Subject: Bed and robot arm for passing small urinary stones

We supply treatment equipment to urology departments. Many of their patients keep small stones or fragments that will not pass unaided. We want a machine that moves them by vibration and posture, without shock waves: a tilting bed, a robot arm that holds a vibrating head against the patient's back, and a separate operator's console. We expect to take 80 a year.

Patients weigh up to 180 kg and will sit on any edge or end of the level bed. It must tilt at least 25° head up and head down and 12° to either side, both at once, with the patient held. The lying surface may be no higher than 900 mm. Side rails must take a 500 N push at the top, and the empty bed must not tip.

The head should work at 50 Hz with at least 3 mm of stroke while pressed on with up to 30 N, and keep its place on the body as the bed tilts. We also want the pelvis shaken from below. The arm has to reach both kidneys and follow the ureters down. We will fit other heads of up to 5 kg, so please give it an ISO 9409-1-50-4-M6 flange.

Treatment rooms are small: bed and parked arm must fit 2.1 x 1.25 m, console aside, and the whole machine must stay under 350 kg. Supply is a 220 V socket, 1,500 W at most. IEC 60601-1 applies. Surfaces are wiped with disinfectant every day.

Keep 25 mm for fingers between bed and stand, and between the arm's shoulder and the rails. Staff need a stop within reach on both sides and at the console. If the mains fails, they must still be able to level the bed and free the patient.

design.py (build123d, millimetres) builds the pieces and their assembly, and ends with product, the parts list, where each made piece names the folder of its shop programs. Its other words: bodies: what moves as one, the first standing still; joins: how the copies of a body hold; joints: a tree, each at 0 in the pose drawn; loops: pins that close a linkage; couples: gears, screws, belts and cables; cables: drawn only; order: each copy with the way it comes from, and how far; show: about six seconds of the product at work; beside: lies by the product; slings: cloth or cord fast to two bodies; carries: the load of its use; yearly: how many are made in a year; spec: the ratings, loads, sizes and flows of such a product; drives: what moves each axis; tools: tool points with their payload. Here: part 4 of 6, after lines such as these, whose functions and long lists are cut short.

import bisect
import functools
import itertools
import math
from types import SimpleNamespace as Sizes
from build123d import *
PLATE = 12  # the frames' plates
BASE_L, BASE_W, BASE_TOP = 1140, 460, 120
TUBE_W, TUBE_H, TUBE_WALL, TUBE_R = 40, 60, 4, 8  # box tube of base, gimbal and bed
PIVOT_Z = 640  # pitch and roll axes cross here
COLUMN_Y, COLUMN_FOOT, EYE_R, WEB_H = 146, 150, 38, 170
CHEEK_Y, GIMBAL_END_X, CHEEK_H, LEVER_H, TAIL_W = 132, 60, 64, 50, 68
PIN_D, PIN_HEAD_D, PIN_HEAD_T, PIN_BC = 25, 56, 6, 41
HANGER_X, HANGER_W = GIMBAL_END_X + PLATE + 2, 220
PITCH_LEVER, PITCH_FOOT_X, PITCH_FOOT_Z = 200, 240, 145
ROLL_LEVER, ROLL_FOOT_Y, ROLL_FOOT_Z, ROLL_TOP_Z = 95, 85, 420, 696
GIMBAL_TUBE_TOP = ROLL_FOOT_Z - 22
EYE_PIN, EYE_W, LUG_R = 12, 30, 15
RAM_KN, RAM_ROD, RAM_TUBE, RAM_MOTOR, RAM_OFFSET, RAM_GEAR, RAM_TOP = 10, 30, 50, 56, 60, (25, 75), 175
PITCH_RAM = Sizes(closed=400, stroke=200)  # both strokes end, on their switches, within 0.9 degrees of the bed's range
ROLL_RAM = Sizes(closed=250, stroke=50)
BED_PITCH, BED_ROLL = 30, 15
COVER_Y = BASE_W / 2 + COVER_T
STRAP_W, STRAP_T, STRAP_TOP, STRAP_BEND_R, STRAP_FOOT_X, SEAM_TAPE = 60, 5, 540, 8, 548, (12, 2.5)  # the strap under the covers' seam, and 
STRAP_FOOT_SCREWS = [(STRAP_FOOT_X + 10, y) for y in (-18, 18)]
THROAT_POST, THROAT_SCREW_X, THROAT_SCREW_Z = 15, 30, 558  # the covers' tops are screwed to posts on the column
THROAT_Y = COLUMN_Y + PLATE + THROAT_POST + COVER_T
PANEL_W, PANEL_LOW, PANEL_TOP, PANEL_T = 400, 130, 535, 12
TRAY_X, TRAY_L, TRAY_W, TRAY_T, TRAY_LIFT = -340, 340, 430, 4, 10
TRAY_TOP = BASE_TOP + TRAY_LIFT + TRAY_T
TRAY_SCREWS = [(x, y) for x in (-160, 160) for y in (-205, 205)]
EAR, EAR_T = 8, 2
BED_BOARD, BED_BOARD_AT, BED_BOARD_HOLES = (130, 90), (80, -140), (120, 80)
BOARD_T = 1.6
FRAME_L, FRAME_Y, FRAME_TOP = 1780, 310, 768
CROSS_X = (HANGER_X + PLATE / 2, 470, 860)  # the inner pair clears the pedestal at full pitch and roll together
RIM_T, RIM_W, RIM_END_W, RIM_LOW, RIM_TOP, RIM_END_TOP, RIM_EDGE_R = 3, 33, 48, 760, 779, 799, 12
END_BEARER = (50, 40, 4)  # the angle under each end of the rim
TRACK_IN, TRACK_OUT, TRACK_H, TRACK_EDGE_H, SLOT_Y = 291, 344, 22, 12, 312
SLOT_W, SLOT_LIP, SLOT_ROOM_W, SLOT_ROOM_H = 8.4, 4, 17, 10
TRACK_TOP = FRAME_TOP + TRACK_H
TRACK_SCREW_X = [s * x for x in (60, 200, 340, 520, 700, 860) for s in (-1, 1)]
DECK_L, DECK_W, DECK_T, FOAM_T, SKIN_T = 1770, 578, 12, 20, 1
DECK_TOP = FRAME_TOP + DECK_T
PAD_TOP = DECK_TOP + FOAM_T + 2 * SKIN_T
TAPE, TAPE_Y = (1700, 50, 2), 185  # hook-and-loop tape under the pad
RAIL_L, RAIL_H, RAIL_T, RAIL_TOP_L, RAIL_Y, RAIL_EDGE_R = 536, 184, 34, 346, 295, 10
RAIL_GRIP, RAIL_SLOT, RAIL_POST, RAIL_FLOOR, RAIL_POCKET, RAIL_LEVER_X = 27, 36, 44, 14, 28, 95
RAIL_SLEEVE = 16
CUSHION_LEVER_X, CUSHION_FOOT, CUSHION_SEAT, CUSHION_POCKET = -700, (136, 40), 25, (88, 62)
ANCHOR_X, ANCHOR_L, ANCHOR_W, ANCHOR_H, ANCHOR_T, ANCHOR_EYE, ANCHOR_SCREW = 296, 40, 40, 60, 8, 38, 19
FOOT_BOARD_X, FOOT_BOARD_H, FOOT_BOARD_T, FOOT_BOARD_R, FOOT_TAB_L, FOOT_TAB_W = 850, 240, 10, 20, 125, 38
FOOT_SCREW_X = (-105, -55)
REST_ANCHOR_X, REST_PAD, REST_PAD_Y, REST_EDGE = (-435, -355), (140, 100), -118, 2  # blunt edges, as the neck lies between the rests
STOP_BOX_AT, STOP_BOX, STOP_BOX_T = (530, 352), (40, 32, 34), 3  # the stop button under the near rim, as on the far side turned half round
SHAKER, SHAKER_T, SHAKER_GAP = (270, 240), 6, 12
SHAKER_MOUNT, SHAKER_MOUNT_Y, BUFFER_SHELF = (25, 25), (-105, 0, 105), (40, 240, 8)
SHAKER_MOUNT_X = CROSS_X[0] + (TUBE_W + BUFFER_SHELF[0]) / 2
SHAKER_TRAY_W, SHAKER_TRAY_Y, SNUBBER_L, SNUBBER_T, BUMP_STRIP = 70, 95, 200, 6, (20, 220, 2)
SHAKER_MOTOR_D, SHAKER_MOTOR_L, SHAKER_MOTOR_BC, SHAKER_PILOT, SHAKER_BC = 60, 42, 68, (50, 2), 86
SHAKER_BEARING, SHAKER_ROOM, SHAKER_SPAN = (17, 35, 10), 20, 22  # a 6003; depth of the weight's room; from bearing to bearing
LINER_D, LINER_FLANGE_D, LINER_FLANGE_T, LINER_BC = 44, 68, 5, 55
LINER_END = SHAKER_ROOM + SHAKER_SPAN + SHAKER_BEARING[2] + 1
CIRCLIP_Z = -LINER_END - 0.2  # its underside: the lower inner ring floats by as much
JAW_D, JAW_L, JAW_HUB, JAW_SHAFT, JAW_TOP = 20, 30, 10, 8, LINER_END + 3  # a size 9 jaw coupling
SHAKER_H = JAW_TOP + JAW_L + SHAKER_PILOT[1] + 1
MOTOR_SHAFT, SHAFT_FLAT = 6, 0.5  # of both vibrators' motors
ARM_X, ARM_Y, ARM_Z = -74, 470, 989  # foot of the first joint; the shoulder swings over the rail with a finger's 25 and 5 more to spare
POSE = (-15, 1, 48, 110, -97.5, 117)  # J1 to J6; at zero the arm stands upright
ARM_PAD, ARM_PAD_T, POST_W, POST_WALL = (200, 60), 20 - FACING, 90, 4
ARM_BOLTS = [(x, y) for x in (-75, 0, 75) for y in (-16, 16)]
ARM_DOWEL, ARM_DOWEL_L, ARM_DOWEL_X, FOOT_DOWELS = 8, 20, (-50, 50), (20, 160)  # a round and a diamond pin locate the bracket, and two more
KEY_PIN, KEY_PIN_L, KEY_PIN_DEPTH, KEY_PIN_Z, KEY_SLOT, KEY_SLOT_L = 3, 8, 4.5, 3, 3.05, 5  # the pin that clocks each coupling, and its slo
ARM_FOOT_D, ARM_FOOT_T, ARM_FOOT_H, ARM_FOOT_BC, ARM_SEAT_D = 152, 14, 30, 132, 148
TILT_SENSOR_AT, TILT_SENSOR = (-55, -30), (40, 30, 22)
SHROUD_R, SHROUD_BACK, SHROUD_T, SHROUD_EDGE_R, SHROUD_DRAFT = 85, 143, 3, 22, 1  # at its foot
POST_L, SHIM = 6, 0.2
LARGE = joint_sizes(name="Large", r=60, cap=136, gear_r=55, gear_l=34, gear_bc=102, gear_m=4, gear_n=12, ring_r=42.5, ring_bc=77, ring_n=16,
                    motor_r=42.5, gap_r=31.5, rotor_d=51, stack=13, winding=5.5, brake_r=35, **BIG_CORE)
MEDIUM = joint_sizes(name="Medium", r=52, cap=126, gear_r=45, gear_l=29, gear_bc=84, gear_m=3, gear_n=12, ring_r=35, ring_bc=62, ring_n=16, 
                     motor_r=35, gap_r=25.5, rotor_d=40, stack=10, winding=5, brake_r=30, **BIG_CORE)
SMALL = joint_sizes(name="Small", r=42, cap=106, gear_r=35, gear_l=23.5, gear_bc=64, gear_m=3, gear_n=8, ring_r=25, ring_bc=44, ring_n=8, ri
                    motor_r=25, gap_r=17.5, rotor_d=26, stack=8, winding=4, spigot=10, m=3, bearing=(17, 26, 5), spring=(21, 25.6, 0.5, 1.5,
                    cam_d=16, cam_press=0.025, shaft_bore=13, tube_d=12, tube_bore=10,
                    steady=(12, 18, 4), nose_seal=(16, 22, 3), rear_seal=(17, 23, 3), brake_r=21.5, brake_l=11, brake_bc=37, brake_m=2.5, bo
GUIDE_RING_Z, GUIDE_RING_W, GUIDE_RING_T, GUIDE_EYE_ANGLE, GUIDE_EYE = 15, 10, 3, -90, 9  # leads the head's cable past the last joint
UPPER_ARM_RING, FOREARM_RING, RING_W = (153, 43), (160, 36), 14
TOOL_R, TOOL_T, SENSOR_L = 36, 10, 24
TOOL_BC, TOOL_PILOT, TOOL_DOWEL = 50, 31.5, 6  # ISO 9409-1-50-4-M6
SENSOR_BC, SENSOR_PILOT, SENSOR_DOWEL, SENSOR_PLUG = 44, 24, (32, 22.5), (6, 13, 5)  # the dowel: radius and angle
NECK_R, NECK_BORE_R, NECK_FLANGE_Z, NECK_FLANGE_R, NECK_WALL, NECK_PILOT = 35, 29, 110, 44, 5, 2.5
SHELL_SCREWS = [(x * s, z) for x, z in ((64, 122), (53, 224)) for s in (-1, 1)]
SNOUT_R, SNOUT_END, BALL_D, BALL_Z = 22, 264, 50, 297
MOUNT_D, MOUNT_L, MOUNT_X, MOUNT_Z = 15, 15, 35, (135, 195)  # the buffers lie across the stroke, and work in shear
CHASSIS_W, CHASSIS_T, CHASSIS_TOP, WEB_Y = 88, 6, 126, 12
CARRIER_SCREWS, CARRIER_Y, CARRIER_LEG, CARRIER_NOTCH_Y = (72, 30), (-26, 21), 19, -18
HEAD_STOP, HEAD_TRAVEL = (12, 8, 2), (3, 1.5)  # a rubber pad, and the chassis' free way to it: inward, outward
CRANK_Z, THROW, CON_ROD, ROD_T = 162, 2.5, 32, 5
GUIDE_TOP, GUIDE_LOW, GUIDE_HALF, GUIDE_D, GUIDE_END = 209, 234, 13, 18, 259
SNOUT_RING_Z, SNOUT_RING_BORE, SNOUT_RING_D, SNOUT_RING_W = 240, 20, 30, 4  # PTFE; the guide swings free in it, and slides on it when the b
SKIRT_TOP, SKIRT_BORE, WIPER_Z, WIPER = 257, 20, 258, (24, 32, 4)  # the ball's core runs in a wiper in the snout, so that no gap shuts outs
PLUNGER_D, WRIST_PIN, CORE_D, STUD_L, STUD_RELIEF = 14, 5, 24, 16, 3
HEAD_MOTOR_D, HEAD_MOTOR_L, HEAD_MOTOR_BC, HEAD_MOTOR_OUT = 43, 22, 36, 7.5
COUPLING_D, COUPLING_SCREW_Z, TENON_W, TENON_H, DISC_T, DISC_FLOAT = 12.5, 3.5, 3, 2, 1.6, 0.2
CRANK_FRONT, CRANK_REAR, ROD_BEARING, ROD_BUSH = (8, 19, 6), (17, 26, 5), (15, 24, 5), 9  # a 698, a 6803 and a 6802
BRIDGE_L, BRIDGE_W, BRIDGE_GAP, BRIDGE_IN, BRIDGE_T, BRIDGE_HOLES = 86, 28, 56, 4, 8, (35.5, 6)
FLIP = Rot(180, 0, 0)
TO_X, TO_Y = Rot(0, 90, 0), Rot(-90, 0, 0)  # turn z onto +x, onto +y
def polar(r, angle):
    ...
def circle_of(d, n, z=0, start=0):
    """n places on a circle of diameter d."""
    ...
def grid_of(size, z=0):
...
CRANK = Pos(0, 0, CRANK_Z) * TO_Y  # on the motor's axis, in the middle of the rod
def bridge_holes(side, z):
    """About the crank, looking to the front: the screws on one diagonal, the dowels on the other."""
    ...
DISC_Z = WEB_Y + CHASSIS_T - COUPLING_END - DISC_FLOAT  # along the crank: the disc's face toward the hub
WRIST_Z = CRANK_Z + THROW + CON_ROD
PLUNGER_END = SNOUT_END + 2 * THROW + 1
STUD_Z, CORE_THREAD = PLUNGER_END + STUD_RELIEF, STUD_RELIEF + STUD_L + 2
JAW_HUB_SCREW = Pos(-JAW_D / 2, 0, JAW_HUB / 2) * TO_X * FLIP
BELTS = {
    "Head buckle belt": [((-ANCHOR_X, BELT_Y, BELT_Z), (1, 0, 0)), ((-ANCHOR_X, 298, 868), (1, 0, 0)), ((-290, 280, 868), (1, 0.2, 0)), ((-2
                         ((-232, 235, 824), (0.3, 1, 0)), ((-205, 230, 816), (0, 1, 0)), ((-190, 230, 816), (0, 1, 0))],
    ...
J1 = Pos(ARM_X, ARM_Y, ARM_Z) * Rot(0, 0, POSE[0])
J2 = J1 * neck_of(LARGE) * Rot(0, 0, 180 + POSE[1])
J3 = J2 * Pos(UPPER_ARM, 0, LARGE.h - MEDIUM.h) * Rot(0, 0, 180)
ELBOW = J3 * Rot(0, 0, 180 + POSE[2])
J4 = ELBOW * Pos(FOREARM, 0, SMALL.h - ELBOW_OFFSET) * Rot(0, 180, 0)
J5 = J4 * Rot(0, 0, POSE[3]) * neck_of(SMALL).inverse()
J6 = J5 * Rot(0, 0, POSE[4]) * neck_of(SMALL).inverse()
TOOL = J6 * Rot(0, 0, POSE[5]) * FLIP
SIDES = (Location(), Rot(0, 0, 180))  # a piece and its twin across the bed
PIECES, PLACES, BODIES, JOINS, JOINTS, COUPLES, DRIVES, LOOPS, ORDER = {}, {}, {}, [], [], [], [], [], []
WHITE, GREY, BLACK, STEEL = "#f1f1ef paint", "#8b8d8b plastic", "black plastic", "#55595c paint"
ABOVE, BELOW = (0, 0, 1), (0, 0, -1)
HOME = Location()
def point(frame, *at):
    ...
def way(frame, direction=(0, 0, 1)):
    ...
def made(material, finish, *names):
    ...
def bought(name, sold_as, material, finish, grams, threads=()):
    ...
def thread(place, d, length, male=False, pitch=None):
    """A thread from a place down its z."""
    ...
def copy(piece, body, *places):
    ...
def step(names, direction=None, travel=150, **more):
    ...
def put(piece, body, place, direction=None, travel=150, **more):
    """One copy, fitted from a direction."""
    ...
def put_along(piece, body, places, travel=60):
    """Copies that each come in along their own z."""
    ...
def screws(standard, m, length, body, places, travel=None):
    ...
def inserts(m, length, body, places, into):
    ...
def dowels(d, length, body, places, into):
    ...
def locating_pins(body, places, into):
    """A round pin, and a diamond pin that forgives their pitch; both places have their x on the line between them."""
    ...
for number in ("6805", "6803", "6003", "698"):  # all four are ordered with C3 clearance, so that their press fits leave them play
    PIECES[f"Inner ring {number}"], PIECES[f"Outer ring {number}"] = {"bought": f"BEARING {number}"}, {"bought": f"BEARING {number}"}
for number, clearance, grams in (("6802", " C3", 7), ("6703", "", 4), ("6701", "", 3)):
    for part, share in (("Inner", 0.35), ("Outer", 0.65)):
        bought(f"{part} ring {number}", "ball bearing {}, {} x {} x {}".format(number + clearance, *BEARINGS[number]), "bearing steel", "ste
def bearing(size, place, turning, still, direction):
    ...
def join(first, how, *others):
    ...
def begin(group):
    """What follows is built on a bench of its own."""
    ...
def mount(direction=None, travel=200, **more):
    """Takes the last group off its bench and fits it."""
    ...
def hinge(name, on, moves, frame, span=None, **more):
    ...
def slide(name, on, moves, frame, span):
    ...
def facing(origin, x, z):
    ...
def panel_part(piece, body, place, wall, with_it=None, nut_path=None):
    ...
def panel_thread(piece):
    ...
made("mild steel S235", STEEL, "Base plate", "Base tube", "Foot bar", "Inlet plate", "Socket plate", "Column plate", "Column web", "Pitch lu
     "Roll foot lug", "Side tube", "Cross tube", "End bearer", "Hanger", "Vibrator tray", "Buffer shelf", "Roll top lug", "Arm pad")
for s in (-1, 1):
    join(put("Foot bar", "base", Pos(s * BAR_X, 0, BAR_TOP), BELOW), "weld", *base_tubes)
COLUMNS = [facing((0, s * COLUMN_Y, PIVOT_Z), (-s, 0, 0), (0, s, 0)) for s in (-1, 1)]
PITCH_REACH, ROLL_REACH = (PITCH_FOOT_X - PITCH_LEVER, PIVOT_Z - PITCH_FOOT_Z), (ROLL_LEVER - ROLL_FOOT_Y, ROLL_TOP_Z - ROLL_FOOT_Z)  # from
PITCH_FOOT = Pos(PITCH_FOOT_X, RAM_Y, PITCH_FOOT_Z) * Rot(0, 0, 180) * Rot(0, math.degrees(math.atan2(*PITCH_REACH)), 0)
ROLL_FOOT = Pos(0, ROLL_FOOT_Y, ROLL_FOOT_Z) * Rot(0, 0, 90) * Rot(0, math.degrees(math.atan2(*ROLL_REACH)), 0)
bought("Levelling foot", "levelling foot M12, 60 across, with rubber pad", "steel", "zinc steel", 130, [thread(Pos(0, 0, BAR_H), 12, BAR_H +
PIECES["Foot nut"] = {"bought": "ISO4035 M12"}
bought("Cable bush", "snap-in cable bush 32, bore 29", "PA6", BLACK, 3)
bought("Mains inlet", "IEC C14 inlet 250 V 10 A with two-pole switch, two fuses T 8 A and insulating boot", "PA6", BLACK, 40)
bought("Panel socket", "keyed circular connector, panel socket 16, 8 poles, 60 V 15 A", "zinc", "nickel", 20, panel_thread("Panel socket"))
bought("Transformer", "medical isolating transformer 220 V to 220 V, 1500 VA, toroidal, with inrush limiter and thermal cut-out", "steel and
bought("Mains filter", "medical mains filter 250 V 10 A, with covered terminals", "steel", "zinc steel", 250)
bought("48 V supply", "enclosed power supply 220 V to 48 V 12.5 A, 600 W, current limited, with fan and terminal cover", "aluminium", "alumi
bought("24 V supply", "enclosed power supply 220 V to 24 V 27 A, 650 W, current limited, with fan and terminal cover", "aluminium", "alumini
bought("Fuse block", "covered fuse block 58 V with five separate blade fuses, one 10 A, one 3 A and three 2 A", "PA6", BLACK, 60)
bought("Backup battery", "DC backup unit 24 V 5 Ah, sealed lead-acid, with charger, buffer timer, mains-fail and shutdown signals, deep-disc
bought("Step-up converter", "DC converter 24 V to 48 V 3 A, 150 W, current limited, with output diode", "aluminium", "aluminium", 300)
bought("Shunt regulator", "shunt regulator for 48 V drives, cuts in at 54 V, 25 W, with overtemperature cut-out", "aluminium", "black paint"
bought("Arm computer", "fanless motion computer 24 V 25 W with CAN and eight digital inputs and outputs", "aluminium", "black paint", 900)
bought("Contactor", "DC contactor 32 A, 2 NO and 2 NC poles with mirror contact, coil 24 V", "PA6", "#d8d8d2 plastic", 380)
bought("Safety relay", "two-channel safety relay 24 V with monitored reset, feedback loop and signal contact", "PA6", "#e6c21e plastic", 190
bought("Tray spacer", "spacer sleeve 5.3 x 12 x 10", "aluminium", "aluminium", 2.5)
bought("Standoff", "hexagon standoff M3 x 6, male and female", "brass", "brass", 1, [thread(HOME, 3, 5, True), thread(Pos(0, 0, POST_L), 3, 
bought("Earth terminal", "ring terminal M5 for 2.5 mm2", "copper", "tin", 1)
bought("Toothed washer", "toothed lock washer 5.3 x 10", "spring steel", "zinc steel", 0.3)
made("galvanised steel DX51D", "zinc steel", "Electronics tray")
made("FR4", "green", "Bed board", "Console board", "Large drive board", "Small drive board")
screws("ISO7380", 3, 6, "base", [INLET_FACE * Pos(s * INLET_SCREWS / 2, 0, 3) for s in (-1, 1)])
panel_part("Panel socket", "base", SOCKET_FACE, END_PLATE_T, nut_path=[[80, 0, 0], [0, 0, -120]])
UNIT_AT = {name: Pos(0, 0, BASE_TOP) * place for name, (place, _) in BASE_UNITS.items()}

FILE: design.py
screws("ISO4762", 4, 10, "base", [Pos(0, 0, BASE_TOP + EAR_T) * p for p in BASE_UNIT_SCREWS])


def earth_stud(body, place):
    """On bare metal: the spot is masked from the powder."""
    put_along("Earth terminal", body, [place], 15)
    put_along("Toothed washer", body, [place * Pos(0, 0, 1)], 15)
    screws("ISO4762", 5, 12, body, [place * Pos(0, 0, 1.6)])


earth_stud("base", Pos(*EARTH_AT, BASE_TOP))
TRAY = Pos(TRAY_X, 0, TRAY_TOP)
put_along("Tray spacer", "base", [Pos(TRAY_X + x, y, BASE_TOP) for x, y in TRAY_SCREWS])
put("Electronics tray", "base", TRAY, ABOVE)
screws("ISO4762", 5, 20, "base", [TRAY * Pos(x, y) for x, y in TRAY_SCREWS])
for name, place, size in tray_units():
    UNIT_AT[put(name, "base", TRAY * place, ABOVE)] = TRAY * place
screws("ISO4762", 4, 6, "base", [TRAY * place * p for _, place, size in tray_units() for p in ear_places(size, EAR_T)])
BED_BOARD_PLACE = TRAY * Pos(*BED_BOARD_AT, POST_L)
put_along("Standoff", "base", [BED_BOARD_PLACE * p for p in grid_of(BED_BOARD_HOLES, -POST_L)])
put("Bed board", "base", BED_BOARD_PLACE, ABOVE)
screws("ISO4762", 3, 6, "base", [BED_BOARD_PLACE * p for p in grid_of(BED_BOARD_HOLES, BOARD_T)])

# ---- Gimbal
made("steel C45", "blackened steel", "Gimbal pin")
made("phosphor bronze", "bronze", "Gimbal bush")
begin("gimbal")
CHEEKS = [facing((0, s * CHEEK_Y, PIVOT_Z), (-s, 0, 0), (0, s, 0)) for s in (-1, 1)]
ENDS = [facing((s * GIMBAL_END_X, 0, PIVOT_Z), (0, s, 0), (s, 0, 0)) for s in (-1, 1)]
roll_cheek = put("Roll cheek", "gimbal", CHEEKS[1])
gimbal_tube = put("Gimbal tube", "gimbal", facing((0, 0, GIMBAL_TUBE_TOP - TUBE_W / 2), (0, 1, 0), (1, 0, 0)), (0, -1, 0))
join(gimbal_tube, "weld", put("Roll foot lug", "gimbal", facing((-PLATE / 2, ROLL_FOOT_Y, ROLL_FOOT_Z), (0, 1, 0), (1, 0, 0)), ABOVE))
ends = [put("Gimbal end", "gimbal", place, (0, -1, 0)) for place in ENDS]
cheeks = [put("Pitch cheek", "gimbal", CHEEKS[0], (0, -1, 0)), roll_cheek]
for cheek in cheeks:
    join(cheek, "weld", *ends, gimbal_tube)
for host, place in zip(cheeks + ends, CHEEKS + ENDS):
    join(host, "press", *put_along("Gimbal bush", "gimbal", [place * Pos(0, 0, PLATE)]))
mount(ABOVE, 400)


def gimbal_pins(body, plates):
    put_along("Gimbal pin", body, [place * Pos(0, 0, PLATE) for place in plates], 40)
    screws("ISO4762", 6, 16, body, [place * p for place in plates for p in circle_of(PIN_BC, 3, PLATE + PIN_HEAD_T, 90)])


gimbal_pins("base", COLUMNS)
hinge("bed pitch", "base", "gimbal", Pos(0, 0, PIVOT_Z) * TO_Y, (-BED_PITCH, BED_PITCH))
hinge("bed roll", "gimbal", "bed", Pos(0, 0, PIVOT_Z) * TO_X, (-BED_ROLL, BED_ROLL))
bought("Shoulder screw", "shoulder screw 12 x 30, M10", "alloy steel", "blackened steel", 50, [thread(Pos(0, 0, -30), 10, 16, True)])
PIECES["Lock nut M10"] = {"bought": "ISO7040 M10"}


def eye_pin(body, eye, *further):
    place = eye * TO_Y * Pos(0, 0, EYE_W / 2)
    put("Shoulder screw", body, place, path=[[48 * v for v in way(place)], *further])
    put("Lock nut M10", body, place * Pos(0, 0, -EYE_W) * FLIP, path=[[-20 * v for v in way(place)], *further])


def hang_ram(axis, ram, on, moves, foot, length, lever, angle):
    """An actuator on a lever; returns the place of its upper eye. The rated patient on the deck's very end asks 8 kN of it, and on its edge 7."""
    name = axis.capitalize()
    sold_as = f"electric linear actuator 24 V 7.5 A, {1000 * RAM_KN} N, holds 18 kN, 5 mm/s, stroke {ram.stroke}, self-locking, with built-in drive, end switches and safety nut"
    bought(f"{name} actuator", sold_as, "aluminium and zinc", "aluminium", 2600 + 3 * ram.stroke)
    bought(f"{name} actuator rod", sold_as, "stainless steel", "chrome", 700 + 3 * ram.stroke)
    parts = copy(f"{name} actuator", f"{axis} actuator", foot) + copy(f"{name} actuator rod", f"{axis} rod", foot * Pos(0, 0, length - ram.closed))
    step(parts, way(foot, (-1, 0, 0)), 60)
    eye_pin(f"{axis} actuator", foot)
    hinge(f"{axis} actuator", on, f"{axis} actuator", foot * TO_Y, (-8, 8))
    slide(f"{axis} rod", f"{axis} actuator", f"{axis} rod", foot, (ram.closed - length, ram.closed + ram.stroke - length))
    LOOPS.append({"between": [f"{axis} rod", moves], "at": point(foot, 0, 0, length), "axis": way(foot * TO_Y)})
    # rated where the actuator stands most askew to its lever, by angle; the brake is the screw's own self-locking
    DRIVES.append({"joint": f"bed {axis}", "by": parts, "rated": round(RAM_KN * lever * math.cos(math.radians(angle))), "peak": RAM_KN * lever, "speed": round(math.degrees(5 / lever), 1), "brake": True})
    return foot * Pos(0, 0, length)


eye_pin("pitch rod", hang_ram("pitch", PITCH_RAM, "base", "gimbal", PITCH_FOOT, math.hypot(*PITCH_REACH), PITCH_LEVER, BED_PITCH + 10))
ROLL_EYE = hang_ram("roll", ROLL_RAM, "gimbal", "bed", ROLL_FOOT, math.hypot(*ROLL_REACH), ROLL_LEVER, BED_ROLL + 20)

# ---- Bed frame: MIG welded
begin("bed")
FRAME_MID = FRAME_TOP - TUBE_H / 2
HANGERS = [facing((s * HANGER_X, 0, PIVOT_Z), (0, -s, 0), (s, 0, 0)) for s in (-1, 1)]
TRAYS = [Pos(0, s * SHAKER_TRAY_Y, SHAKER_TRAY_TOP) for s in (-1, 1)]
step(trays := copy("Vibrator tray", "bed", *TRAYS))
join(trays[1], "weld", put("Roll top lug", "bed", facing((-PLATE / 2, ROLL_LEVER, ROLL_TOP_Z), (0, -1, 0), (1, 0, 0)), BELOW))
cross_tubes = []
for s, place in zip((-1, 1), HANGERS):
    cross_tubes.append(put("Cross tube", "bed", Pos(s * CROSS_X[0], 0, FRAME_MID) * Rot(0, 0, 90), (s, 0, 0)))
    join(cross_tubes[-1], "weld", *trays, put("Hanger", "bed", place, BELOW), put("Buffer shelf", "bed", Pos(s * SHAKER_MOUNT_X, 0, SHAKER_TRAY_TOP), (s, 0, 0)))
side_tubes = [put("Side tube", "bed", side * Pos(0, FRAME_Y, FRAME_MID), way(side, (0, 1, 0))) for side in SIDES]
cross_tubes += [put("Cross tube", "bed", Pos(s * x, 0, FRAME_MID) * Rot(0, 0, 90), ABOVE) for x in CROSS_X[1:] for s in (-1, 1)]
for tube in side_tubes:
    join(tube, "weld", *cross_tubes)
bearers = [put("End bearer", "bed", side * Pos(-CROSS_X[-1] - TUBE_W / 2 - END_BEARER[0], 0, RIM_END_TOP - RIM_T - END_BEARER[1]) * Rot(0, 0, -90), ABOVE) for side in SIDES]
for tube, bearer in zip(cross_tubes[-2:], bearers):
    join(tube, "weld", bearer)
join(side_tubes[0], "weld", arm_pad := put("Arm pad", "bed", ARM_PAD_AT, BELOW))
locating_pins("bed", [ARM_PAD_AT * Pos(x, 0, ARM_DOWEL_L / 2 - ARM_PAD_T) * FLIP for x in ARM_DOWEL_X], arm_pad)
BED_STUD = TRAYS[0] * Pos(*BED_EARTH, -PLATE) * FLIP
earth_stud("bed", BED_STUD)
made("aluminium 6063-T6", "#4b77b0 paint", "Track")
made("ABS", "#f1f1ef plastic", "Rim", "Side rail", "Pedestal panel")
bought("Slot nut", "slot nut M8 for an 8 mm slot", "steel", "zinc steel", 18, [thread(Pos(0, 0, -SLOT_LIP), 8, SLOT_ROOM_H - 2)])
NUT_X = sorted([CUSHION_LEVER_X, *REST_ANCHOR_X, -ANCHOR_X, -RAIL_LEVER_X, RAIL_LEVER_X, ANCHOR_X, *(FOOT_BOARD_X + x for x in FOOT_SCREW_X)])
tracks = []
for track in (side * Pos(0, SLOT_Y, FRAME_TOP) for side in SIDES):
    tracks.append(put("Track", "bed", track, ABOVE))
    screws("ISO4762", 4, 10, "bed", [track * p for p in apron_screw_places()], 50)
    screws("ISO4762", 4, 8, "bed", [track * Pos(x, 0, TRACK_SCREW_Z) for x in TRACK_SCREW_X], 30)
for x in NUT_X:
    step(copy("Slot nut", "bed", *(Pos(x, s * SLOT_Y, TRACK_TOP) for s in (-1, 1))), (1, 0, 0), FRAME_L / 2 - x + 20)
for side, bearer in zip(SIDES, bearers):
    join(put("Rim", "bed", side, ABOVE), "glue", bearer, *tracks)  # an elastic glue, which lets the plastic grow with heat
mount(ABOVE, 300)
gimbal_pins("bed", HANGERS)
eye_pin("roll rod", ROLL_EYE, [0, 110, 0], [0, 0, -80], [0, 400, 0])

# ---- Bed vibrator: 330 N at 50 Hz; every screw in it is set with thread locker
# Its 3.4 kg stand on six buffers, 520 N/mm downward and 86 sideways: a pelvis of 800 N sinks the plate 2 of its 4 mm to the bump strips,
# and 350 N of drag at full pitch move it 4 of its 6 mm to the snubbers. It runs quickly through its resonance near 25 Hz; it rocks at over 80 Hz.
made("aluminium 6061-T6", "aluminium", "Vibrator plate", "Vibrator housing")
made("mild steel S235", "zinc steel", "Vibrator weight")
made("steel C45", "steel", "Vibrator shaft")
made("steel C45", "blackened steel", "Bearing liner")
bought("Bed mount", "rubber buffer 25 x 25, 55 Shore A, 86 N/mm, 14 in shear, M6 stud and thread", "rubber NR", "black rubber", 28, [thread(HOME, 6, 10, True), thread(Pos(0, 0, SHAKER_MOUNT[1]), 6, 8)])
bought("Bump strip", f"self-adhesive rubber strip {BUMP_STRIP[0]} x {BUMP_STRIP[2]}", "rubber NBR", "black rubber", 11)
bought("Shaft circlip", "shaft circlip DIN 471 17 x 1, groove 16.2 x 1.1", "spring steel", "blackened steel", 0.8)
BED_MOTOR = "brushless motor 24 V 6.5 A, 125 W, 3000 rpm, 0.4 N m, with built-in drive"
bought("Bed motor", BED_MOTOR, "aluminium and steel", "black paint", 650)
bought("Bed motor shaft", BED_MOTOR, "steel", "steel", 170)
JAW_COUPLING = f"backlash-free jaw coupling {JAW_D} x {JAW_L}, bores {MOTOR_SHAFT} and {JAW_SHAFT}, 3 N m, aluminium hubs with set screws"
for name, bore in (("Motor hub", MOTOR_SHAFT), ("Shaft hub", JAW_SHAFT)):
    bought(name, JAW_COUPLING, "aluminium", "aluminium", 9, [thread(JAW_HUB_SCREW, 4, (JAW_D - bore) / 2)])
bought("Spider", JAW_COUPLING, "TPU", "#d9822b plastic", 2)
SHAKER_TOP = Pos(0, 0, DECK_TOP - SHAKER_T)
SHAKER_FACE = SHAKER_TOP * Pos(0, 0, -SHAKER_H)
MOTOR_HUB, SHAFT_HUB = SHAKER_TOP * Pos(0, 0, -JAW_TOP - JAW_L), SHAKER_TOP * Pos(0, 0, -JAW_TOP) * FLIP
put_along("Bed mount", "bed", shaker_mount_places(SHAKER_TRAY_TOP))
for s, tube in zip((-1, 1), cross_tubes):
    join(tube, "glue", put("Bump strip", "bed", Pos(s * CROSS_X[0], 0, FRAME_TOP), ABOVE, 20))


def on_the_flat(hub, bore):
    screws("ISO4026", 4, 6, "bed weight", [hub * JAW_HUB_SCREW * Pos(0, 0, (bore - JAW_D) / 2 - SHAFT_FLAT + 6)], 40)


begin("bed vibrator")
put("Vibrator housing", "bed", SHAKER_TOP)
begin("vibrator bearings")
liner = put("Bearing liner", "bed", SHAKER_TOP)
lower_rings = bearing(SHAKER_BEARING, SHAKER_TOP * Pos(0, 0, 1 - LINER_END), "bed weight", "bed", BELOW)
begin("vibrator shaft")  # it stands on the anvil for its upper bearing; a sleeve on the outer ring then presses both into the liner
vibrator_shaft = put("Vibrator shaft", "bed weight", SHAKER_TOP)
upper_rings = bearing(SHAKER_BEARING, SHAKER_TOP * Pos(0, 0, 1 - LINER_END + SHAKER_SPAN), "bed weight", "bed", BELOW)
join(vibrator_shaft, "press", upper_rings[0])
mount(ABOVE, 60)
join(liner, "press", lower_rings[1], upper_rings[1])
put("Shaft circlip", "bed weight", SHAKER_TOP * Pos(0, 0, CIRCLIP_Z), in_place="opened")
mount(ABOVE, 80)
screws("ISO10642", 4, 16, "bed", [SHAKER_TOP * p for p in circle_of(LINER_BC, 4, -SHAKER_ROOM)], 40)
put("Vibrator weight", "bed weight", SHAKER_TOP * Pos(0, 0, WEIGHT_Z), ABOVE)
screws("ISO4026", 4, 8, "bed weight", [SHAKER_TOP * WEIGHT_SCREW * Pos(0, 0, SHAKER_BEARING[0] / 2 + 8)], 50)
begin("bed motor")
step(bed_motor := copy("Bed motor", "bed", SHAKER_FACE) + copy("Bed motor shaft", "bed weight", SHAKER_FACE))
step(copy("Motor hub", "bed weight", MOTOR_HUB) + copy("Spider", "bed weight", MOTOR_HUB) + copy("Shaft hub", "bed weight", SHAFT_HUB), ABOVE, 20)
on_the_flat(MOTOR_HUB, MOTOR_SHAFT)
mount(BELOW, 40)
screws("ISO4762", 4, 16, "bed", [SHAKER_FACE * p * FLIP for p in circle_of(SHAKER_MOTOR_BC, 4, -5, 45)], 60)
on_the_flat(SHAFT_HUB, JAW_SHAFT)
put("Vibrator plate", "bed", Pos(0, 0, DECK_TOP), ABOVE)
screws("ISO10642", 4, 16, "bed", circle_of(SHAKER_BC, 4, DECK_TOP, 45))
mount(ABOVE)
screws("ISO10642", 6, 12, "bed", shaker_mount_places(DECK_TOP))
hinge("bed vibrator", "bed", "bed weight", SHAKER_FACE)
DRIVES.append({"joint": "bed vibrator", "by": bed_motor, "rated": 0.4, "peak": 0.45, "speed": 18000, "brake": False})

# ---- Pad and pedestal covers
made("plywood", "beech", "Deck")
made("foam", "#e4dcc0 plastic", "Pad foam")
made("fabric", "#6b8fcf plastic", "Pad cover", "Pad base")  # vinyl-coated, with sealed seams
made("ABS", GREY, "Pedestal cover")
made("rubber NBR", "black rubber", "Snubber")
bought("Pad tape", f"self-adhesive hook-and-loop tape {TAPE[1]} wide, both halves", "fabric", BLACK, 55)
deck = put("Deck", "bed", Pos(0, 0, DECK_TOP), ABOVE)
screws("ISO10642", 4, 16, "bed", deck_screw_places(DECK_TOP))
step(snubbers := copy("Snubber", "bed", *(Rot(0, 0, 90 * k) * Pos(0, -SHAKER[1 - k % 2] / 2 - SHAKER_GAP, DECK_TOP - DECK_T / 2) * TO_Y for k in range(4))), ABOVE, 30)
tapes = put_along("Pad tape", "bed", [Pos(0, s * TAPE_Y, DECK_TOP - TAPE[2]) for s in (-1, 1)])
join(deck, "glue", *snubbers, *tapes)
begin("pad")
PAD = Pos(0, 0, DECK_TOP + SKIN_T)
join(pad_base := put("Pad base", "bed", Pos(0, 0, DECK_TOP)), "glue", put("Pad foam", "bed", PAD, ABOVE))
join(pad_base, "sew", put("Pad cover", "bed", PAD, ABOVE))
mount(ABOVE)
join(pad_base, "glue", *tapes)  # hooks on the deck, loops on the pad: it peels off to reach deck and vibrator
bought("Cover post", f"hexagon standoff M4 x {THROAT_POST}, male and female", "steel", "zinc steel", 4.5, [thread(HOME, 4, 6, True), thread(Pos(0, 0, THROAT_POST), 4, 6)])
put_along("Cover post", "base", [side * p for side in SIDES for p in throat_screw_places(COLUMN_Y + PLATE)], 15)
made("aluminium 5052-H32", "aluminium", "Seam strap")
bought("Seam tape", "self-adhesive closed-cell EPDM foam tape {} x {}".format(*SEAM_TAPE), "foam", "black rubber", 3)
for side in SIDES:
    strap = put("Seam strap", "base", side, way(side, (1, 0, 0)), 400)
    feet = [side * Pos(x, y, BASE_TOP + STRAP_T) for x, y in STRAP_FOOT_SCREWS]
    put_along("Toothed washer", "base", feet, 15)  # they earth the strap
    screws("ISO4762", 5, 12, "base", [p * Pos(0, 0, 0.6) for p in feet])
    join(strap, "glue", put("Seam tape", "base", side, way(side, (1, 0, 0)), 20))
covers = []
for side in SIDES:
    covers.append(put("Pedestal cover", "base", side, way(side, (0, -1, 0)), 260))
    screws("ISO7380", 5, 12, "base", [side * p for p in cover_screw_places(COVER_Y, BASE_TOP - PLATE / 2)])
    screws("ISO7380", 4, 8, "base", [side * p for p in throat_screw_places(THROAT_Y)])
    screws("ISO7380", 4, 10, "base", [side * p for end in (-1, 1) for p in seam_screw_places(end)])
    join(covers[-1], "glue", *put_along("Pedestal panel", "base", [side * Pos(0, -COVER_Y, (PANEL_TOP + PANEL_LOW) / 2) * Rot(90, 0, 0)]))
bought("Bellows", "concertina skirt 500 x 350, 25 to 380 high, PVC-coated, with hook-and-loop seam and self-adhesive hook-and-loop edges", "fabric", "black rubber", 450)
join(bellows := put("Bellows", "base", HOME, in_place="wound"), "glue", *covers, deck)

# ---- Arm bracket
made("mild steel S235", WHITE, "Arm plate", "Arm post", "Arm seat")
made("aluminium 6061-T6", "aluminium", "Arm foot")
made("PA12", WHITE, "Arm shroud", "Shroud front")
bought("Cable gland", "cable gland M12 x 1.5 for 4 to 7 mm", "PA6", BLACK, 5, panel_thread("Cable gland"))
bought("Metal gland", "brass cable gland M12 x 1.5 for 4 to 7 mm", "brass", "nickel", 14, panel_thread("Metal gland"))
BRACKET, FOOT = Pos(ARM_X, ARM_Y, ARM_PLATE_TOP), Pos(ARM_X, ARM_Y, ARM_Z) * FOOT_TURN
begin("arm bracket")
arm_plate = put("Arm plate", "bed", BRACKET)
post = put("Arm post", "bed", Pos(ARM_X, ARM_Y, (POST_LOW + POST_TOP) / 2) * TO_X, ABOVE)
join(post, "weld", arm_plate, arm_seat := put("Arm seat", "bed", Pos(ARM_X, ARM_Y, POST_TOP), ABOVE))
locating_pins("bed", [Pos(ARM_X, ARM_Y, ARM_Z) * p for p in foot_dowel_places(-ARM_FOOT_H - ARM_DOWEL_L / 2)], arm_seat)
ARM_SOCKET = BRACKET * Pos(0, 0, -PLATE) * FLIP
panel_part("Panel socket", "bed", ARM_SOCKET, PLATE, nut_path=[[0, 0, 300]])
join(arm_plate, "snap", *put_along("Cable bush", "bed", [BRACKET * Pos(0, HEAD_CABLE_Y)], 20))
bought("Tilt sensor", "two-axis inclinometer 10 to 60 V 0.5 W, 45 degrees each way, CAN", "aluminium", "black paint", 60)
put("Tilt sensor", "bed", BRACKET * TILT_SENSOR_PLACE, BELOW, 30)
screws("ISO4762", 4, 10, "bed", [BRACKET * TILT_SENSOR_PLACE * p for p in ear_places(TILT_SENSOR, EAR_T)])
bought("Cable clip", "nylon cable clip for 6 mm", "PA6", "#f1f1ef plastic", 1)
put_along("Cable clip", "bed", [BRACKET * p for p in ARM_CLIPS], 15)
screws("ISO7380", 3, 6, "bed", [BRACKET * p * Pos(0, 0, 2) for p in ARM_CLIPS])
mount(path=[[0, 0, -PLATE], [0, 200, 0]])
screws("ISO4762", 8, 20, "bed", [ARM_PAD_AT * Pos(x, y, -ARM_PAD_T - FACED) * FLIP for x, y in ARM_BOLTS])


def key_pin(j, shoulder, body, into):
    dowels(KEY_PIN, KEY_PIN_L, body, [shoulder * key_place(j) * Pos(0, 0, -KEY_PIN_DEPTH)], into)


key_pin(LARGE, FOOT, "bed", put("Arm foot", "bed", FOOT, ABOVE))
screws("ISO4762", 8, 25, "bed", [FOOT * p for p in circle_of(ARM_FOOT_BC, 4, ARM_FOOT_T - ARM_FOOT_H, 45)])
STOP = "emergency stop 16 mm, twist release, 2 NC, 24 V 3 A"
bought("Stop button", STOP, "PA6", "#d9a521 plastic", 18, panel_thread("Stop button"))
bought("Stop mushroom", STOP, "PA6", "#c0281e plastic", 6)
bought("Release button", "panel push button 16 mm, momentary, flush, 2 NO, 24 V 3 A", "stainless steel", "stainless steel", 16, panel_thread("Release button"))
bought("Main switch", "panel push button 16 mm, latching, flush, 24 V 3 A", "stainless steel", "stainless steel", 16, panel_thread("Main switch"))
put("Shroud front", "bed", BRACKET, ABOVE, 320)
begin("arm shroud")
put("Arm shroud", "bed", BRACKET)
panel_part("Metal gland", "bed", BRACKET * SHROUD_PORT, SHROUD_T)
panel_part("Stop button", "bed", BRACKET * SHROUD_STOP, SHROUD_T, "Stop mushroom")
panel_part("Release button", "bed", BRACKET * SHROUD_RELEASE, SHROUD_T)
panel_part("Main switch", "bed", BRACKET * SHROUD_SWITCH, SHROUD_T)
mount((0, 1, 0))
screws("ISO4762", 4, 10, "bed", [BRACKET * Pos(x, y, SHROUD_T) for x, y in SHROUD_SCREWS])

# ---- The stop button under the near rim
made("PA12", WHITE, "Stop box")
BED_STOP = SIDES[1] * STOP_BOX_PLACE
BED_STOP_CLIPS = [SIDES[1] * Pos(0, FRAME_Y, FRAME_MID) * p for p in STOP_CLIPS]
begin("stop box")
put("Stop box", "bed", BED_STOP)
panel_part("Stop button", "bed", BED_STOP * Pos(0, 0, -STOP_BOX[2]) * FLIP, STOP_BOX_T, "Stop mushroom")
mount(BELOW, 50)
screws("ISO4762", 4, 8, "bed", [BED_STOP * p * FLIP for p in ear_places(STOP_BOX, -STOP_BOX_T)], 40)
put_along("Cable clip", "bed", BED_STOP_CLIPS, 15)
screws("ISO7380", 3, 6, "bed", [p * Pos(0, 0, 2) for p in BED_STOP_CLIPS])

# ---- Arm joints
GEAR_EFFICIENCY = 0.75
RATINGS = {  # the reducer's size and ratio, and the N m that it bears on average and at its peak; the motor's lasting N m, and its N m and A at the board's limit; degrees a second; the brake's N m
    "Large": Sizes(size=25, ratio=121, average=140, most=217, lasting=1.4, torque=2.1, amps=9.2, speed=85, holds=1.8, gear_g=1300, motor_g=455, brake_g=330),
    "Medium": Sizes(size=20, ratio=101, average=64, most=107, lasting=0.75, torque=1.4, amps=9.2, speed=150, holds=1.3, gear_g=750, motor_g=265, brake_g=240),
    "Small": Sizes(size=14, ratio=101, average=14, most=36, lasting=0.25, torque=0.4, amps=3, speed=175, holds=0.3, gear_g=340, motor_g=117, brake_g=90)}
for j in (LARGE, MEDIUM, SMALL):
    n, r = j.name, RATINGS[j.name]
    made("aluminium A356", WHITE, f"{n} housing")
    made("PA12", "#77766b paint", f"{n} cap")
    made("ABS", "#f1f1ef plastic", f"{n} cap disc")
    made("silicone", "#e9e9e7 plastic", f"{n} band")
    made("aluminium 6061-T6", "aluminium", *(f"{n} {part}" for part in ("output flange", "cable tube", "bearing plate", "motor carrier")))
    made("steel C45", "steel", f"{n} rotor shaft")
    reducer = f"strain wave reducer, high-torque hat type {r.size} with sealed crossed roller bearing, {r.ratio - 1} to 1, {r.average} N m on average, {r.most} N m peak"
    bought(f"{n} flexspline", reducer, "alloy steel", "steel", round(0.48 * r.gear_g))
    bought(f"{n} rigid ring", reducer, "bearing steel", "blackened steel", round(0.4 * r.gear_g), [thread(p * FLIP, j.ring_m, 9) for p in circle_of(j.ring_bc, j.ring_n, j.gear0)])
    bought(f"{n} wave generator", reducer, "bearing steel", "steel", round(0.12 * r.gear_g))
    motor = f"frameless torque motor {2 * j.motor_r:g} x {j.stack}, bore {j.rotor_d}, {r.lasting} N m lasting, 48 V, {r.torque} N m at {r.amps} A"
    bought(f"{n} stator", motor, "laminated silicon steel", "steel", round(0.36 * r.motor_g))
    bought(f"{n} windings", motor, "copper, potted", "copper", round(0.37 * r.motor_g))
    bought(f"{n} rotor", motor, "steel ring with neodymium magnets", "nickel", round(0.27 * r.motor_g))
    brake = f"slim spring-applied brake {r.holds} N m, 48 V 5 W, disc sliding on a splined hub of bore {j.cam_d}, for the {n.lower()} joint"
    bought(f"{n} brake", brake, "steel", "blackened steel", round(0.9 * r.brake_g))
    bought(f"{n} brake disc", brake, "steel", "steel", round(0.1 * r.brake_g))
    bought(f"{n} encoder reader", f"dual absolute magnetic encoder reader 3.3 V, 18 bit, multi-turn by a self-powered turn counter, for the {n.lower()} joint", "aluminium and FR4", "black paint",
           round(0.9 * j.post_bc), [thread(p, 3, 7) for p in cap_posts(j, j.reader1)])
    bought(f"{n} motor ring", f"magnetic encoder ring {j.cam_d + 7} x {j.cam_d}", "steel and ferrite", "#4a3b32 plastic", 6)
    bought(f"{n} output ring", f"magnetic encoder ring {j.cam_d + 7} x {j.steady[0]} on a steel hub", "steel and ferrite", "#4a3b32 plastic", 8)
    bought(f"{n} trim ring", f"round rubber cord ring {2 * j.sleeve_r - 2} x 2", "rubber EPDM", "#4c4c48 plastic", 1)
    bought(f"{n} flange seal", f"rotary glide seal for a bore of {2 * j.gear_r}, PTFE on a rubber ring", "rubber NBR and PTFE", "#4c4c48 plastic", 3)
for size in (LARGE.nose_seal, LARGE.rear_seal, SMALL.nose_seal, SMALL.rear_seal):
    bought(f"Shaft seal {size[0]}", "radial shaft seal {} x {} x {}".format(*size), "rubber NBR", "black rubber", size[2] - 1)
for j, grams in ((LARGE, 1.9), (SMALL, 0.7)):
    bore, outside, t, high, free, force = j.spring
    bought(f"Wave spring {j.bearing[1]}", f"wave spring for a bearing's bore of {j.bearing[1]}, {outside} x {bore} x {t}, {free} high free, {force} N at {high}", "spring steel", "steel", grams)
    PIECES[f"Wave spring {j.bearing[1]}"]["flexible"] = True
    bought(f"Shim {j.bearing[1]}", f"hardened shim washer {bore} x {outside} x {SHIM}", "spring steel", "steel", round(grams * SHIM / t, 1))


def couple_up(j, sleeve, body):
    """Screws a sleeve to its spigot, and pulls the band over the heads."""
    screws("ISO10642", j.m, 10, body, [sleeve * p for p in sleeve_holes(j)])
    put(f"{j.name} band", body, sleeve, in_place="opened")

def build_joint(name, j, case, output, case_body, output_body, span):
    """Builds one joint on the bench. case and output are the places of its housing and of its output flange."""
    n, rotor, back, front = j.name, f"{name} rotor", way(case), way(case * FLIP)
    r = RATINGS[n]
    gain = r.ratio * GEAR_EFFICIENCY
    begin(name)
    carrier = put(f"{n} motor carrier", case_body, case)
    dowels(KEY_PIN, 14, case_body, [case * gear_dowel(j, j.seat + 3) * FLIP], carrier)
    step(stator := copy(f"{n} stator", case_body, case) + copy(f"{n} windings", case_body, case), front, 50)
    join(carrier, "glue", stator[0])
    begin(rotor)
    shaft = put(f"{n} rotor shaft", rotor, case)
    join(shaft, "glue", magnets := put(f"{n} rotor", rotor, case, front, 80))
    for z, direction in ((j.carrier0 - j.bearing[2], front), (j.wall0, back)):
        inner, outer = bearing(j.bearing, case * Pos(0, 0, z), rotor, case_body, direction)
        join(shaft, "press", inner)
    join(carrier, "press", outer)  # the rear bearing is the fixed one: the spring holds it on its shoulder, warm or cold
    mount(front, 80)
    put(f"Wave spring {j.bearing[1]}", case_body, case * Pos(0, 0, spring_seat_z(j) + SHIM), front, 50)
    put(f"Shim {j.bearing[1]}", case_body, case * Pos(0, 0, spring_seat_z(j)), front, 50)
    join(put(f"{n} bearing plate", case_body, case, front, 60), "press", put(f"Shaft seal {j.rear_seal[0]}", case_body, case * Pos(0, 0, rear_seal_z(j)) * FLIP, front, 50))
    step(gear := copy(f"{n} flexspline", case_body, case) + copy(f"{n} rigid ring", output_body, output) + copy(f"{n} wave generator", rotor, case), front, 60)
    join(shaft, "press", gear[2])  # while the shaft's rear end is still bare, and stands on the anvil
    step(brake := copy(f"{n} brake", case_body, case) + copy(f"{n} brake disc", rotor, case), back, 40)
    join(shaft, "press", brake[1])
    join(shaft, "glue", put(f"{n} motor ring", rotor, case, back, 20))
    reader = put(f"{n} encoder reader", case_body, case, back, 20)
    screws("ISO4762", j.brake_m, 25 if j.brake_m == 3 else 20, case_body, [case * p for p in brake_holes(j, j.reader1 - 2)])
    put_along("Standoff", case_body, [case * p for p in cap_posts(j, j.reader1)], 15)
    key_pin(j, case * neck_of(j), case_body, put(f"{n} housing", case_body, case, back, 130))
    screws("ISO4762", j.gear_m, 5 * round((j.gear_l + 6) / 5), case_body, [case * p * FLIP for p in gear_holes(j, j.gear0 + 9)], 60)
    begin(f"{name} output")
    flange = put(f"{n} output flange", output_body, output)
    join(flange, "glue", tube := put(f"{n} cable tube", output_body, output, back, 30))
    join(flange, "press", put(f"Shaft seal {j.nose_seal[0]}", output_body, output * Pos(0, 0, nose_seal_z(j)), back, 110))
    put(f"{n} flange seal", output_body, output, in_place="opened")
    mount(front, 130)
    screws("ISO4762", j.ring_m, 16, output_body, [output * p * FLIP for p in circle_of(j.ring_bc, j.ring_n, j.spigot)], 35)
    join(reader, "glue", bearing(j.steady, case * Pos(0, 0, j.reader1 - j.steady[2]), output_body, case_body, back)[1])  # retaining compound
    join(tube, "glue", put(f"{n} output ring", output_body, output, back, 50))  # a low-strength retaining compound: the tube is pressed out of it to draw the flange
    put("Small drive board" if j is SMALL else "Large drive board", case_body, case * Pos(0, 0, j.board), back, 50)
    put_along("Standoff", case_body, [case * p for p in cap_posts(j, j.board1)], 40)
    case_moves = name in ("J1", "J2")
    hinge(name, *((output_body, case_body) if case_moves else (case_body, output_body)), case, span)
    hinge(rotor, case_body, rotor, case)
    COUPLES.append({"follows": rotor, "drive": name, "ratio": -r.ratio if case_moves else r.ratio, "between": [gear[2], gear[0 if case_moves else 1]], "unit": True})
    DRIVES.append({"joint": name, "by": [stator[0], magnets], "rated": min(r.average, int(gain * r.lasting)), "peak": min(r.most, int(gain * r.torque)), "speed": r.speed, "brake": True})


def close_joint(j, case, case_body):
    """The cap goes on last, when the joint stands in the arm and its leads are plugged in."""
    n = j.name
    lid = put(f"{n} cap", case_body, case * cap_of(j), way(case * cap_of(j)), 50)
    for post in cap_posts(j, 0):
        z = cap_screw_z(j, post)
        screws("ISO7380", 3, round(z - j.post1) + 4, case_body, [case * post * Pos(0, 0, z)], 30)
    join(lid, "glue", *put_along(f"{n} cap disc", case_body, [case * cap_of(j) * Pos(0, 0, j.cap_h - 1.5)], 20))  # double-sided tape, peeled off to reach the screws


def fit_link(piece, body, place, length, first, last, collar, twist=0):
    put(piece, body, place, way(place), 40)
    couple_up(first, place, body)
    for j, end in ((first, place), (last, place * Pos(0, 0, length) * FLIP)):
        put(f"{j.name} trim ring", body, end * Pos(0, 0, j.front), in_place="opened")
    clip = place * clip_place(collar) * Rot(0, 0, 90)
    put_along("Cable clip", body, [clip])
    screws("ISO7380", 3, 8, body, [clip * Pos(0, 0, 2)])
    return place * far_sleeve(length, twist), clip * Pos(11.5, 0, 5) * TO_Y


made("aluminium A356", WHITE, "Upper arm", "Elbow", "Forearm")
# A joint's zero is set on the bench, with a gauge between its flange's slot and its neck's pin, and kept in its board.
# Each joint's own range. The controller keeps the arm off the bed and the patient, which J2 would meet well inside it.
SPANS = [(-reach - at, reach - at) for reach, at in zip((175, 175, 160, 270, 175, 180), POSE)]
ARM = [("J1", LARGE, J1, FOOT, "shoulder", "bed"), ("J2", LARGE, J2, J1 * neck_of(LARGE), "upper arm", "shoulder"), ("J3", MEDIUM, J3, ELBOW, "upper arm", "forearm"),
       ("J4", SMALL, J4, J5 * neck_of(SMALL), "forearm", "wrist 1"), ("J5", SMALL, J5, J6 * neck_of(SMALL), "wrist 1", "wrist 2"), ("J6", SMALL, J6, TOOL * FLIP, "wrist 2", "head")]
for k in (0, 1):
    build_joint(*ARM[k], SPANS[k])
    mount(way(ARM[k][2]), 40)
    couple_up(LARGE, ARM[k][3], ARM[k][5])
far_end, UPPER_CLIP = fit_link("Upper arm", "upper arm", J2 * neck_of(LARGE), UPPER_ARM_L, LARGE, MEDIUM, UPPER_ARM_RING)
build_joint(*ARM[2], SPANS[2])
mount(way(far_end * FLIP), 40)
couple_up(MEDIUM, far_end, "upper arm")
begin("elbow")
elbow = put("Elbow", "forearm", ELBOW)
key_pin(MEDIUM, ELBOW, "forearm", elbow)
key_pin(SMALL, ELBOW * ELBOW_OUTLET, "forearm", elbow)
mount(way(ELBOW * FLIP), 40)
couple_up(MEDIUM, ELBOW, "forearm")
far_end, FORE_CLIP = fit_link("Forearm", "forearm", ELBOW * ELBOW_OUTLET, FOREARM_L, SMALL, SMALL, FOREARM_RING, FOREARM_TWIST)
for k, sleeve, body in ((3, far_end, "forearm"), (4, ARM[3][3], "wrist 1"), (5, ARM[4][3], "wrist 2")):
    build_joint(*ARM[k], SPANS[k])
    mount(way(sleeve * FLIP), 40)
    couple_up(SMALL, sleeve, body)
for _, j, case, _, body, _ in ARM:
    close_joint(j, case, body)
made("ABS", "#f1f1ef plastic", "Cable guide")
GUIDE_RING = J6 * Pos(0, 0, GUIDE_RING_Z)
join("Small housing-3", "glue", put("Cable guide", "wrist 2", GUIDE_RING, way(J6 * FLIP), 30))

# ---- Head: 5 mm of stroke at up to 50 Hz; every screw in it is set with thread locker
# Its 0.8 kg hang on 21 N/mm and resonate near 26 Hz, so that a third of the 32 N left unbalanced reaches the sensor; 40 N on the ball take 2 of the 3 mm to the stops.
made("aluminium 6061-T6", "#a9a39a aluminium", "Tool flange")
made("aluminium 6061-T6", WHITE, "Head neck")
made("aluminium 6061-T6", "aluminium", "Head chassis", "Head carrier", "Crank bridge")
made("steel C45", "blackened steel", "Eccentric", "Coupling")
made("acetal (POM)", BLACK, "Coupling disc")
made("stainless steel 420", "stainless steel", "Plunger")
made("phosphor bronze", "bronze", "Connecting rod", "Plunger bush")
made("aluminium 6061-T6", "#1d1d1f aluminium", "Ball core")
made("silicone", "#7f848b plastic", "Contact ball")
made("PA12", WHITE, "Head front shell", "Head back shell")
bought("Force sensor", "six-axis force sensor 12 to 60 V 2 W, CAN with 120 ohm terminator, 300 N, 72 x 24, for a size 50 tool flange, with a keyed socket in its pilot", "stainless steel", "stainless steel", 330, [thread(p, 5, 9) for p in circle_of(SENSOR_BC, 4, SENSOR_END)])
bought("Head mount", "rubber buffer 15 x 15, 40 Shore A, 24 N/mm, 5.3 in shear, M4 stud and thread", "rubber NR", "black rubber", 7, [thread(HOME, 4, 5, True), thread(Pos(0, 0, MOUNT_L), 4, 6)])
bought("Head stop", "self-adhesive rubber pad {} x {} x {}".format(*HEAD_STOP), "rubber NBR", "black rubber", 0.3)
HEAD_MOTOR = "flat brushless motor 24 V 3.2 A, 3000 rpm, 0.13 N m, with built-in drive"
bought("Head motor", HEAD_MOTOR, "aluminium and steel", "black paint", 110, [thread(p, 3, 5) for p in circle_of(HEAD_MOTOR_BC, 4, 0, 45)])
bought("Head motor shaft", HEAD_MOTOR, "steel", "steel", 45)
bought("Head button", "metal push button 12 mm, 24 V 2 A", "stainless steel", "stainless steel", 8, panel_thread("Head button"))
PIECES["Flange dowel"], PIECES["Wrist pin"] = {"bought": f"ISO2338 {TOOL_DOWEL}x12"}, {"bought": f"ISO2338 {WRIST_PIN}x12"}
OUT, FRONT, BACK = way(TOOL), way(TOOL, (0, -1, 0)), way(TOOL, (0, 1, 0))
begin("tool flange")
key_pin(SMALL, TOOL * FLIP, "head", tool_flange := put("Tool flange", "head", TOOL))
mount(OUT, 30)
couple_up(SMALL, TOOL * FLIP, "head")
join(tool_flange, "press", put("Flange dowel", "head", TOOL * Pos(TOOL_BC / 2, 0, TOOL_T - 6), OUT, 20))
put("Force sensor", "head", TOOL, OUT, 30)
screws("ISO4762", 6, 16, "head", [TOOL * p for p in circle_of(TOOL_BC, 4, TOOL_T + 8, 45)], 40)
begin("head neck")
dowels(KEY_PIN, KEY_PIN_L, "head", [TOOL * Pos(*polar(*SENSOR_DOWEL), SENSOR_END + KEY_PIN_DEPTH) * FLIP], put("Head neck", "head", TOOL))
mount(OUT, 30)
screws("ISO4762", 5, 12, "head", [TOOL * p for p in circle_of(SENSOR_BC, 4, SENSOR_END + NECK_WALL)], 95)
SHAFT, JOURNAL, WRIST = TOOL * CRANK, TOOL * CRANK * Pos(0, -THROW), TOOL * Pos(0, 0, WRIST_Z) * TO_Y
begin("head vibrator")
chassis = put("Head chassis", "head", TOOL)
join(chassis, "press", put("Plunger bush", "head", TOOL, OUT, 30))
bought("Snout ring", f"PTFE washer {SNOUT_RING_BORE} x {SNOUT_RING_D} x {SNOUT_RING_W}", "PTFE", "#f1f1ef plastic", 3.4)
put("Snout ring", "head", TOOL * Pos(0, 0, SNOUT_RING_Z), OUT, 15)
MOTOR_FACE = SHAFT * Pos(0, 0, WEB_Y + CHASSIS_T) * FLIP
begin("head motor")
step(head_motor := copy("Head motor", "head", MOTOR_FACE) + copy("Head motor shaft", "crank", MOTOR_FACE))
put("Coupling", "crank", MOTOR_FACE, FRONT, 15)
screws("ISO4026", 3, 3, "crank", [MOTOR_FACE * Pos(SHAFT_FLAT - MOTOR_SHAFT / 2 - 3, 0, COUPLING_SCREW_Z) * TO_X * FLIP])
mount(BACK, 40)
screws("ISO10642", 3, 10, "head", [SHAFT * p * FLIP for p in circle_of(HEAD_MOTOR_BC, 4, WEB_Y, 45)])
put("Plunger", "plunger", TOOL, OUT, 80)
dowels(KEY_PIN, 10, "head", [SHAFT * p for p in bridge_holes(-1, WEB_Y + CHASSIS_T)], chassis)
bought("Wrist pin bush", f"oil-soaked sintered bush, bore {WRIST_PIN} E7, {ROD_BUSH} across, {ROD_T} long", "sintered bronze", "bronze", 1.5)
put("Coupling disc", "crank", SHAFT * Pos(0, 0, DISC_Z), FRONT, 20)
begin("crank")
eccentric = put("Eccentric", "crank", SHAFT)
begin("connecting rod")
rod = put("Connecting rod", "connecting rod", JOURNAL)
inner, outer = bearing(ROD_BEARING, JOURNAL * Pos(0, 0, -ROD_T / 2), "crank", "connecting rod", FRONT)
join(rod, "press", outer, put("Wrist pin bush", "connecting rod", WRIST, FRONT, 20))  # a light press that leaves the bearing its play, with retaining compound
mount(FRONT, 30)
rear_rings = bearing(CRANK_REAR, SHAFT * Pos(0, 0, WEB_Y), "crank", "head", BACK)
front_rings = bearing(CRANK_FRONT, SHAFT * Pos(0, 0, -BRIDGE_IN) * FLIP, "crank", "head", FRONT)
join(eccentric, "press", inner, rear_rings[0], front_rings[0])
mount(FRONT, 40, aside={"Plunger-1": [round(14 * v, 3) for v in OUT]})
join(chassis, "press", rear_rings[1])
join("Plunger-1", "press", put("Wrist pin", "plunger", WRIST * Pos(0, 0, -6), FRONT, 20))
join(put("Crank bridge", "head", SHAFT, FRONT, 40), "glue", front_rings[1])  # retaining compound, which sets once the bridge is screwed down
screws("ISO4762", 4, 30, "head", [SHAFT * p for p in bridge_holes(1, -BRIDGE_IN - BRIDGE_T)])
put_along("Head mount", "head", [TOOL * p for p in mount_places(WEB_Y)], 15)
begin("head carrier")
head_carrier = put("Head carrier", "head", TOOL)
for z, turn in zip(CARRIER_NOTCH, (HOME, FLIP)):
    pads = [TOOL * Pos(s * MOUNT_X, CARRIER_FACE_Y - HEAD_STOP[1] / 2 - 0.5, z) * turn for s in (-1, 1)]
    join(head_carrier, "glue", *put_along("Head stop", "head", pads, 10))
mount(FRONT, 60)
screws("ISO4762", 4, 10, "head", [TOOL * p for p in mount_places(CARRIER_FACE_Y - CHASSIS_T)], 30)
mount(OUT, 40)
for place in grid_of(CARRIER_SCREWS, NECK_FLANGE_Z):
    put("Socket screw M4x10", "head", TOOL * place * FLIP, path=[[-12 * v for v in OUT], way(TOOL, (2 * place.position.X, 2 * place.position.Y, 0))])
hinge("head vibrator", "head", "crank", SHAFT)
hinge("connecting rod", "crank", "connecting rod", JOURNAL)
slide("plunger", "head", "plunger", TOOL * Pos(0, 0, GUIDE_TOP), (-2 * THROW, 0))
LOOPS.append({"between": ["connecting rod", "plunger"], "at": point(WRIST), "axis": way(WRIST)})
DRIVES.append({"joint": "head vibrator", "by": head_motor, "rated": 0.13, "peak": 0.16, "speed": 18000, "brake": False})
put("Head back shell", "head", TOOL, BACK, 70)
screws("ISO4762", 4, 10, "head", [TOOL * Pos(0, NECK_R + 4, SHELL_LUG_Z) * TO_Y])
panel_part("Cable gland", "head", TOOL * HEAD_PLUG, 6)
bought("Wiper", "wiper ring {} x {} x {}".format(*WIPER), "rubber NBR", "black rubber", 2)
put("Wiper", "head", TOOL * Pos(0, 0, WIPER_Z), path=[[3.5 * v for v in FRONT], [40 * v for v in OUT]])
begin("head front")
inserts(3, 6, "head", [TOOL * Pos(x, 0, z) * TO_Y for x, z in SHELL_SCREWS], put("Head front shell", "head", TOOL))
for place in button_places():
    panel_part("Head button", "head", TOOL * place, 3, nut_path=[way(TOOL * place, (0, 0, -14)), [50 * v for v in BACK]])
mount(FRONT, 70)
screws("ISO4762", 3, 10, "head", [TOOL * Pos(x, 5, z) * TO_Y for x, z in SHELL_SCREWS], 60)
BALL = TOOL * Pos(0, 0, BALL_Z)
begin("ball tip")
join(put("Ball core", "plunger", BALL), "overmould", put("Contact ball", "plunger", BALL, OUT, 55))
mount(OUT, 25)
PIECES["Plunger"]["threads"] = [thread(Pos(0, 0, STUD_Z) * FLIP, 8, STUD_L, True)]
PIECES["Ball core"]["threads"] = [thread(Pos(0, 0, PLUNGER_END - BALL_Z) * FLIP, 8, CORE_THREAD)]

# ---- Rails, cushion, belts and foot board
made("stainless steel 304", "stainless steel", "Rail strip")
made("foam", "#6c9fc9 plastic", "Cushion")  # self-skinning polyurethane
made("PA12", "#5f8fba paint", "Cushion foot")
made("mild steel S235", "zinc steel", "Belt anchor")
made("aluminium 5052-H32", WHITE, "Foot board", "Shoulder rest")
made("foam", "#6c9fc9 plastic", "Foot pad", "Shoulder pad")
RAIL_STUD, CUSHION_STUD, KNOB_STUD = 32, 50, 12
bought("Rail lever", f"clamping lever 55, M8 x {RAIL_STUD}", "zinc and steel", BLACK, 55, [thread(HOME, 8, RAIL_STUD, True)])
bought("Cushion lever", f"clamping lever 55, M8 x {CUSHION_STUD}", "zinc and steel", BLACK, 62, [thread(HOME, 8, CUSHION_STUD, True)])
bought("Belt knob", f"star knob 48, M8 x {KNOB_STUD}", "PA6", BLACK, 35, [thread(HOME, 8, KNOB_STUD, True)])
bought("Rail sleeve", f"spacer sleeve 8.4 x {RAIL_SLEEVE} x {RAIL_FLOOR}", "stainless steel", "stainless steel", 16)  # takes the lever's preload off the plastic
LAP_BELT = "two-point lap belt, 48 mm webbing, adjustable to 1200 long, with end plates, locking tongue and buckle"
for name, material, finish, grams in (("Belt end", "steel", "black paint", 30), ("Buckle", "PA6 and steel", BLACK, 160), ("Buckle button", "ABS", "#d8322a plastic", 4),
                                      ("Belt tongue", "steel", "chrome", 45), ("Belt adjuster", "PA6 and steel", BLACK, 18), *((belt, "fabric", "#3fa9d4 plastic", 40) for belt in BELTS)):
    bought(name, LAP_BELT, material, finish, grams)
for side in SIDES:
    inward = way(side, (0, -1, 0))
    put_along("Rail sleeve", "bed", [side * Pos(s * RAIL_LEVER_X, SLOT_Y, TRACK_TOP) for s in (-1, 1)])
    put("Side rail", "bed", side * facing((0, RAIL_Y + RAIL_T, TRACK_TOP), (1, 0, 0), (0, -1, 0)), ABOVE)
    for s in (-1, 1):
        seat = side * Pos(s * RAIL_LEVER_X, SLOT_Y, TRACK_TOP + RAIL_FLOOR)
        put("Rail strip", "bed", seat, inward, 40)
        put("Rail lever", "bed", seat * Pos(0, 0, RAIL_STRIP[2]) * Rot(0, 0, 90 - s * 90), path=[[0, 0, RAIL_STUD + 2], [40 * v for v in inward]])
begin("cushion")
cushion = put("Cushion", "bed", Pos(0, 0, PAD_TOP))
join(cushion, "glue", *(put("Cushion foot", "bed", Pos(CUSHION_LEVER_X, s * SLOT_Y, TRACK_TOP), BELOW, 50) for s in (-1, 1)))
mount(ABOVE)
put_along("Cushion lever", "bed", [Pos(CUSHION_LEVER_X, s * SLOT_Y, PAD_TOP + CUSHION_SEAT + 1) * Rot(0, 0, -s * 60) for s in (-1, 1)], 120)
